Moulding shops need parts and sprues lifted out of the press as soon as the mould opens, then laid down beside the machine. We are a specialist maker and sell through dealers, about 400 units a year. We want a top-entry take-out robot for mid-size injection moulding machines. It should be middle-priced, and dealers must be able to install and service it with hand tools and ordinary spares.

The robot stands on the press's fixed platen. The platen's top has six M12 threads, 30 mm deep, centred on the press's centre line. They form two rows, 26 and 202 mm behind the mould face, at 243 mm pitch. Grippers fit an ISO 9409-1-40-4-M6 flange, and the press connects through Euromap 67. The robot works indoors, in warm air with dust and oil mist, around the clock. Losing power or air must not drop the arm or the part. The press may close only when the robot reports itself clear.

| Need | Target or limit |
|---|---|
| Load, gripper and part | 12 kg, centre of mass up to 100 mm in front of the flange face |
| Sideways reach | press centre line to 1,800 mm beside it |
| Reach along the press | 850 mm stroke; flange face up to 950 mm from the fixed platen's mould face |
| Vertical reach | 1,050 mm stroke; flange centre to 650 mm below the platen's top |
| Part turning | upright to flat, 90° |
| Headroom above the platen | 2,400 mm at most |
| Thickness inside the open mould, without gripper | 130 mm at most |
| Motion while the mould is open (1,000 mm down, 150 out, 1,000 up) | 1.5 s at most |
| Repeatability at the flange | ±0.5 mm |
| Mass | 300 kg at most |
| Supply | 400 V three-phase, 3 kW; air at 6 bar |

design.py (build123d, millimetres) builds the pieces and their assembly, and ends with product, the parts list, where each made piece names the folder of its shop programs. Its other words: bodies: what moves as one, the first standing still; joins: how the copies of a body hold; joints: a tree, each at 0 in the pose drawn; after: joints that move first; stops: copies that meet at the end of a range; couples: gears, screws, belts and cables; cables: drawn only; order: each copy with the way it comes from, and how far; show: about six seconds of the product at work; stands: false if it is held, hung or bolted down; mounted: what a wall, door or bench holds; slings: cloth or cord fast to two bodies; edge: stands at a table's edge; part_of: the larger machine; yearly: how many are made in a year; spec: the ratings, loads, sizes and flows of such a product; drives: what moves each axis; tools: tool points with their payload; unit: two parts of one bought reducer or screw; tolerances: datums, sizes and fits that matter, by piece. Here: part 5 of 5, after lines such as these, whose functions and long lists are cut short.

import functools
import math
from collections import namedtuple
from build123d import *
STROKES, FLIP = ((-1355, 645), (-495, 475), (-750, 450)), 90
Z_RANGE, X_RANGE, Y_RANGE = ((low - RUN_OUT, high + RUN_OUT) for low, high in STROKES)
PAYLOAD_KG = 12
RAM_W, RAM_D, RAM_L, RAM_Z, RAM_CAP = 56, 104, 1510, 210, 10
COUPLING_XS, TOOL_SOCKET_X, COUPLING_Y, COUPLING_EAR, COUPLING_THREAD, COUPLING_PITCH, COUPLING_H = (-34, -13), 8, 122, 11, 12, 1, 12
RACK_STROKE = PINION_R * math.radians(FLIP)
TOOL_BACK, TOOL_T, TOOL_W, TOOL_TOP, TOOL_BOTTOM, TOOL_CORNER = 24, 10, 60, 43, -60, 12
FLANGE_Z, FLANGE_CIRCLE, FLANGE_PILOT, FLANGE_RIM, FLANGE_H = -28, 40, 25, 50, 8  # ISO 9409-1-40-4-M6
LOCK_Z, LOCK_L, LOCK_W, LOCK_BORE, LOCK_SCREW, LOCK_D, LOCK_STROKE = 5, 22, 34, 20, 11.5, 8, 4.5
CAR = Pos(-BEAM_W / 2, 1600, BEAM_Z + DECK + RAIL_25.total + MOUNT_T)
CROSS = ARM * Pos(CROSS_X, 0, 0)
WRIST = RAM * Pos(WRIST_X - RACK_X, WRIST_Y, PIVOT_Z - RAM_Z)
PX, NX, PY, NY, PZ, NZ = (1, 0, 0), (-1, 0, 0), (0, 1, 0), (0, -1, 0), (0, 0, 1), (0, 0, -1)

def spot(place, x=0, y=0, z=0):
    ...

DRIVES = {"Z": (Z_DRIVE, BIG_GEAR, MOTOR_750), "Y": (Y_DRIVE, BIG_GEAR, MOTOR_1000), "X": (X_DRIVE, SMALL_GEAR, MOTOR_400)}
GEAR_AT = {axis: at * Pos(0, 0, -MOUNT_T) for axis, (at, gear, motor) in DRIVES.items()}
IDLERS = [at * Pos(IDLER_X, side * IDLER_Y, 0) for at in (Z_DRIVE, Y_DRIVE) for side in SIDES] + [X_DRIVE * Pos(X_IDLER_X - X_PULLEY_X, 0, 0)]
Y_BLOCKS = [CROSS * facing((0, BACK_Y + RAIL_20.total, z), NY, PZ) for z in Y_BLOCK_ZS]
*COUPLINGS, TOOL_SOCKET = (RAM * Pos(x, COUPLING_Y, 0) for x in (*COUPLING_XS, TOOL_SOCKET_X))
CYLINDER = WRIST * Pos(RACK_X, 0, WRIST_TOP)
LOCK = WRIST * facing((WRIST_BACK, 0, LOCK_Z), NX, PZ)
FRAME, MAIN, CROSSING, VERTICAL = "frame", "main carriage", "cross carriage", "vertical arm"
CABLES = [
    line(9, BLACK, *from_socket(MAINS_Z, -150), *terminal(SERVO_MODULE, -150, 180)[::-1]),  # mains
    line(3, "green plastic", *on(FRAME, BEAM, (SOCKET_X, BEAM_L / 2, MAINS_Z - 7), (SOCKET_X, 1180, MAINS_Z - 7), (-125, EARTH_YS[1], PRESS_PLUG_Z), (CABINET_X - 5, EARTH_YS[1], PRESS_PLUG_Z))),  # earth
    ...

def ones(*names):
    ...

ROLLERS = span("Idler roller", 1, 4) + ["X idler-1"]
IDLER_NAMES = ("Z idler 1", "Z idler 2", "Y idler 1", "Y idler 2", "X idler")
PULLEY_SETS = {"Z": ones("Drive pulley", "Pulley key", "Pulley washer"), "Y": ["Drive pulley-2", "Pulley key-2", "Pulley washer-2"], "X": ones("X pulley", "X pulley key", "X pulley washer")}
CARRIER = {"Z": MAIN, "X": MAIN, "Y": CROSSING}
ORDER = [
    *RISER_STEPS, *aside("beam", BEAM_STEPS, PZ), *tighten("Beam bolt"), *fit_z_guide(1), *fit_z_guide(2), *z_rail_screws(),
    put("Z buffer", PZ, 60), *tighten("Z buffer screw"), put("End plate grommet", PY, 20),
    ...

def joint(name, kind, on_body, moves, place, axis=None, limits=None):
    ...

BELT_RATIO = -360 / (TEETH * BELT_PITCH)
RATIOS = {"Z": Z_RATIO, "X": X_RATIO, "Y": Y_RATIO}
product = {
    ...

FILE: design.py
    "joints": [
        joint("Z", "slide", FRAME, MAIN, CAR, PY, Z_RANGE), joint("X", "slide", MAIN, CROSSING, CROSS, PX, X_RANGE), joint("Y", "slide", CROSSING, VERTICAL, Y_BLOCKS[0], PZ, Y_RANGE),
        {**joint("C", "hinge", VERTICAL, "flap", WRIST, PY, (0, FLIP)), "after": {"lock": LOCK_STROKE}},
        {**joint("rack", "slide", VERTICAL, "rack", CYLINDER, PZ, (0, RACK_STROKE)), "after": {"lock": LOCK_STROKE}},
        joint("lock", "slide", VERTICAL, "bolt", LOCK, NX, (0, LOCK_STROKE)),
        *[joint(f"{axis} {part}", "hinge", CARRIER[axis], f"{axis} {part}", GEAR_AT[axis]) for axis in DRIVES for part in ("pulley", "rotor")],
        *[joint(name, "hinge", CARRIER[name[0]], name, at) for name, at in zip(IDLER_NAMES, IDLERS)],
    ],
    "stops": [{"joint": name, "at": end, "between": pair} for name, limits, pairs in (
        ("Z", Z_RANGE, (["Carriage lug-1", "Z buffer-1"], ["Buffer-3", "Far end plate-1"])), ("X", X_RANGE, (["Belt driver-1", "Buffer-1"], ["Belt driver-1", "Buffer-2"])),
        ("Y", Y_RANGE, (["Buffer-5", "Y rib-1"], ["Buffer-4", "Y rib-1"])),
        ("C", (0, FLIP), (["Tool plate-1", "Upright stop screw-1"], ["Tool plate-1", "Flat stop screw-1"]))) for end, pair in zip(limits, pairs)],
    "couples": [
        *[{"follows": f"{axis} pulley", "drive": axis, "ratio": BELT_RATIO, "between": [PULLEY_SETS[axis][0], f"{axis} belt-1"], "belt": f"{axis} belt loop-1"} for axis in "ZY"],
        {"follows": "X pulley", "drive": "X", "ratio": BELT_RATIO, "between": ["X pulley-1", "Belt driver-1"], "belt": "X belt-1"},
        {"follows": "X idler", "drive": "X pulley", "between": ["X idler-1", "X pulley-1"], "belt": "X belt-1"},
        *[{"follows": name, "drive": name[0], "between": [wheel, f"{name[0]} belt-1"], "friction": True} for name, wheel in zip(IDLER_NAMES[:4], ROLLERS)],
        *[{"follows": f"{axis} rotor", "drive": f"{axis} pulley", "ratio": ratio, "between": ones(f"{axis} gearbox input", f"{axis} gearbox output"), "unit": True} for axis, ratio in RATIOS.items()],
        {"follows": "rack", "drive": "C", "ratio": RACK_STROKE / FLIP, "between": ["Wrist rack-1", "Wrist pinion-1"]},
    ],
    "slings": [["Z chain-1", FRAME, MAIN], ["X chain-1", MAIN, CROSSING], ["Y chain-1", CROSSING, VERTICAL]],
    "drives": [
        {"joint": "Z", "by": ["Z motor-1", "Z rotor-1"], "rated": 350, "peak": 1050, "speed": 2500},
        {"joint": "X", "by": ["X motor-1", "X rotor-1"], "rated": 190, "peak": 570, "speed": 2000},
        {"joint": "Y", "by": ["Y motor-1", "Y rotor-1"], "rated": 380, "peak": 1140, "speed": 3000, "brake": True},
        {"joint": "C", "by": ["Flip cylinder-1", "Flip piston-1"], "rated": 20, "peak": 23.5, "speed": 150},  # at 6 bar: it lowers with the rod side and lifts with the full bore
        {"joint": "lock", "by": ["Wrist lock-1", "Lock bolt-1"], "rated": 60, "peak": 60, "speed": 40},
    ],
    "tools": [{"on": "Tool plate-1", "at": list(spot(WRIST, TOOL_BACK + TOOL_T + FLANGE_H, 0, FLANGE_Z)), "payload_kg": PAYLOAD_KG}],
    # Supply rails:
    #   400 V three-phase, 5 A: mains socket to the servo module (fused) and on to the power supply.
    #   Earth: mains socket to a screw of its own in the beam, a second screw to both lids, and through the motor cables to the moving links.
    #   24 V, 5 A: power supply to controller (which drives the status light), safety relay, servo module and filter fan; with the bus, through the chains, to both IO cards (1 A).
    #   5 V, 50 mA: made on each IO card.
    #   Air, 6 bar: filter regulator, dump valve, and through all three chains to the valve terminal; its tubes are listed among the cables
    # Z, X and Y motors (3 A, 8 A peak at most): one output of the servo module each; one 0.5 mm2 hybrid cable each, 10 across, holds power and encoder, and on Y the brake (24 V, 0.5 A).
    # Stop button and enabling switch (on the pendant, which plugs in and is left out), the press's stop and its guard: two channels each to the safety relay, which stops in category 1:
    #   at once it commands the servo module's quick stop (from full speed Z stands in 0.19 s and 0.24 m, X and Y in 0.15 m) and drops the dump valve (24 V, 0.1 A);
    #   after 0.3 s it takes the torque off, and the Y brake closes on a standing axis. The brake resistor takes the energy of a stop.
    #   If the mains fail, the servo module makes the same stop on the energy that the motors give back; if it fails itself, it shorts their windings.
    #   Without air the lock's spring holds its bolt in, the cylinder's check valves hold a flap in mid-flip, the gripper valve's keeps the gripper shut, and the ejector's keeps the vacuum.
    # Z switch (arm clear of the mould) and Y switch (arm up): two channels each, through the chains, to the safety relay. Its contacts give the press "mould area free" (Euromap 67)
    #   only while one of the two sees its target. The card under the hood reads the Z switch for the display.
    # Vacuum switch, the gripper's part switch and both cylinder switches (in series with the lock's, so that an end counts only when it is locked): the card in the valve box,
    #   which also drives the four valves (flip, lock, vacuum, gripper). The dump valve's pressure switch reaches the controller by way of the safety relay.
    "cables": CABLES,
    "tolerances": {"together": [["Carriage plate", "Arm bracket"], ["Cross plate", "Drive plate"], ["Cross plate", "Cross table"], ["Cross plate", "Y rib"], ["Riser head", "Beam pad"]]},
    "order": ORDER,
    "show": [
        {"move": {"Y": 400}, "seconds": 0.5}, {"move": {"Z": 600, "X": -150}, "seconds": 0.8}, {"move": {"Y": -600}, "seconds": 0.8}, {"move": {"X": 200}, "seconds": 0.5},
        {"move": {"X": -100}, "seconds": 0.4}, {"move": {"Y": 400}, "seconds": 0.8}, {"move": {"lock": LOCK_STROKE}, "seconds": 0.15}, {"move": {"Z": -700, "X": 350, "C": FLIP}, "seconds": 1.2},
        {"move": {"lock": 0}, "seconds": 0.15}, {"move": {"Y": -500}, "seconds": 0.8}, {"move": {"Y": 0, "lock": LOCK_STROKE}, "seconds": 0.5}, {"move": {"Z": 0, "X": 0, "C": 0}, "seconds": 0.8},
        {"move": {"lock": 0}, "seconds": 0.15},
    ],
    "stands": False, "mounted": ["Riser foot-1"], "part_of": "injection moulding machine", "edge": [1, 0, 40],
    "spec": {"grams": 235000, "volts": 400, "watts": 3000, "mates": [["Tool plate-1", "PCD 40"]],
             "flows": [{"of": "air", "bar": 6, "in": list(spot(at, z=COUPLING_H - 2)), "out": list(spot(at, z=-RAM_CAP - 12)), "bore": 4} for at in COUPLINGS]},
}
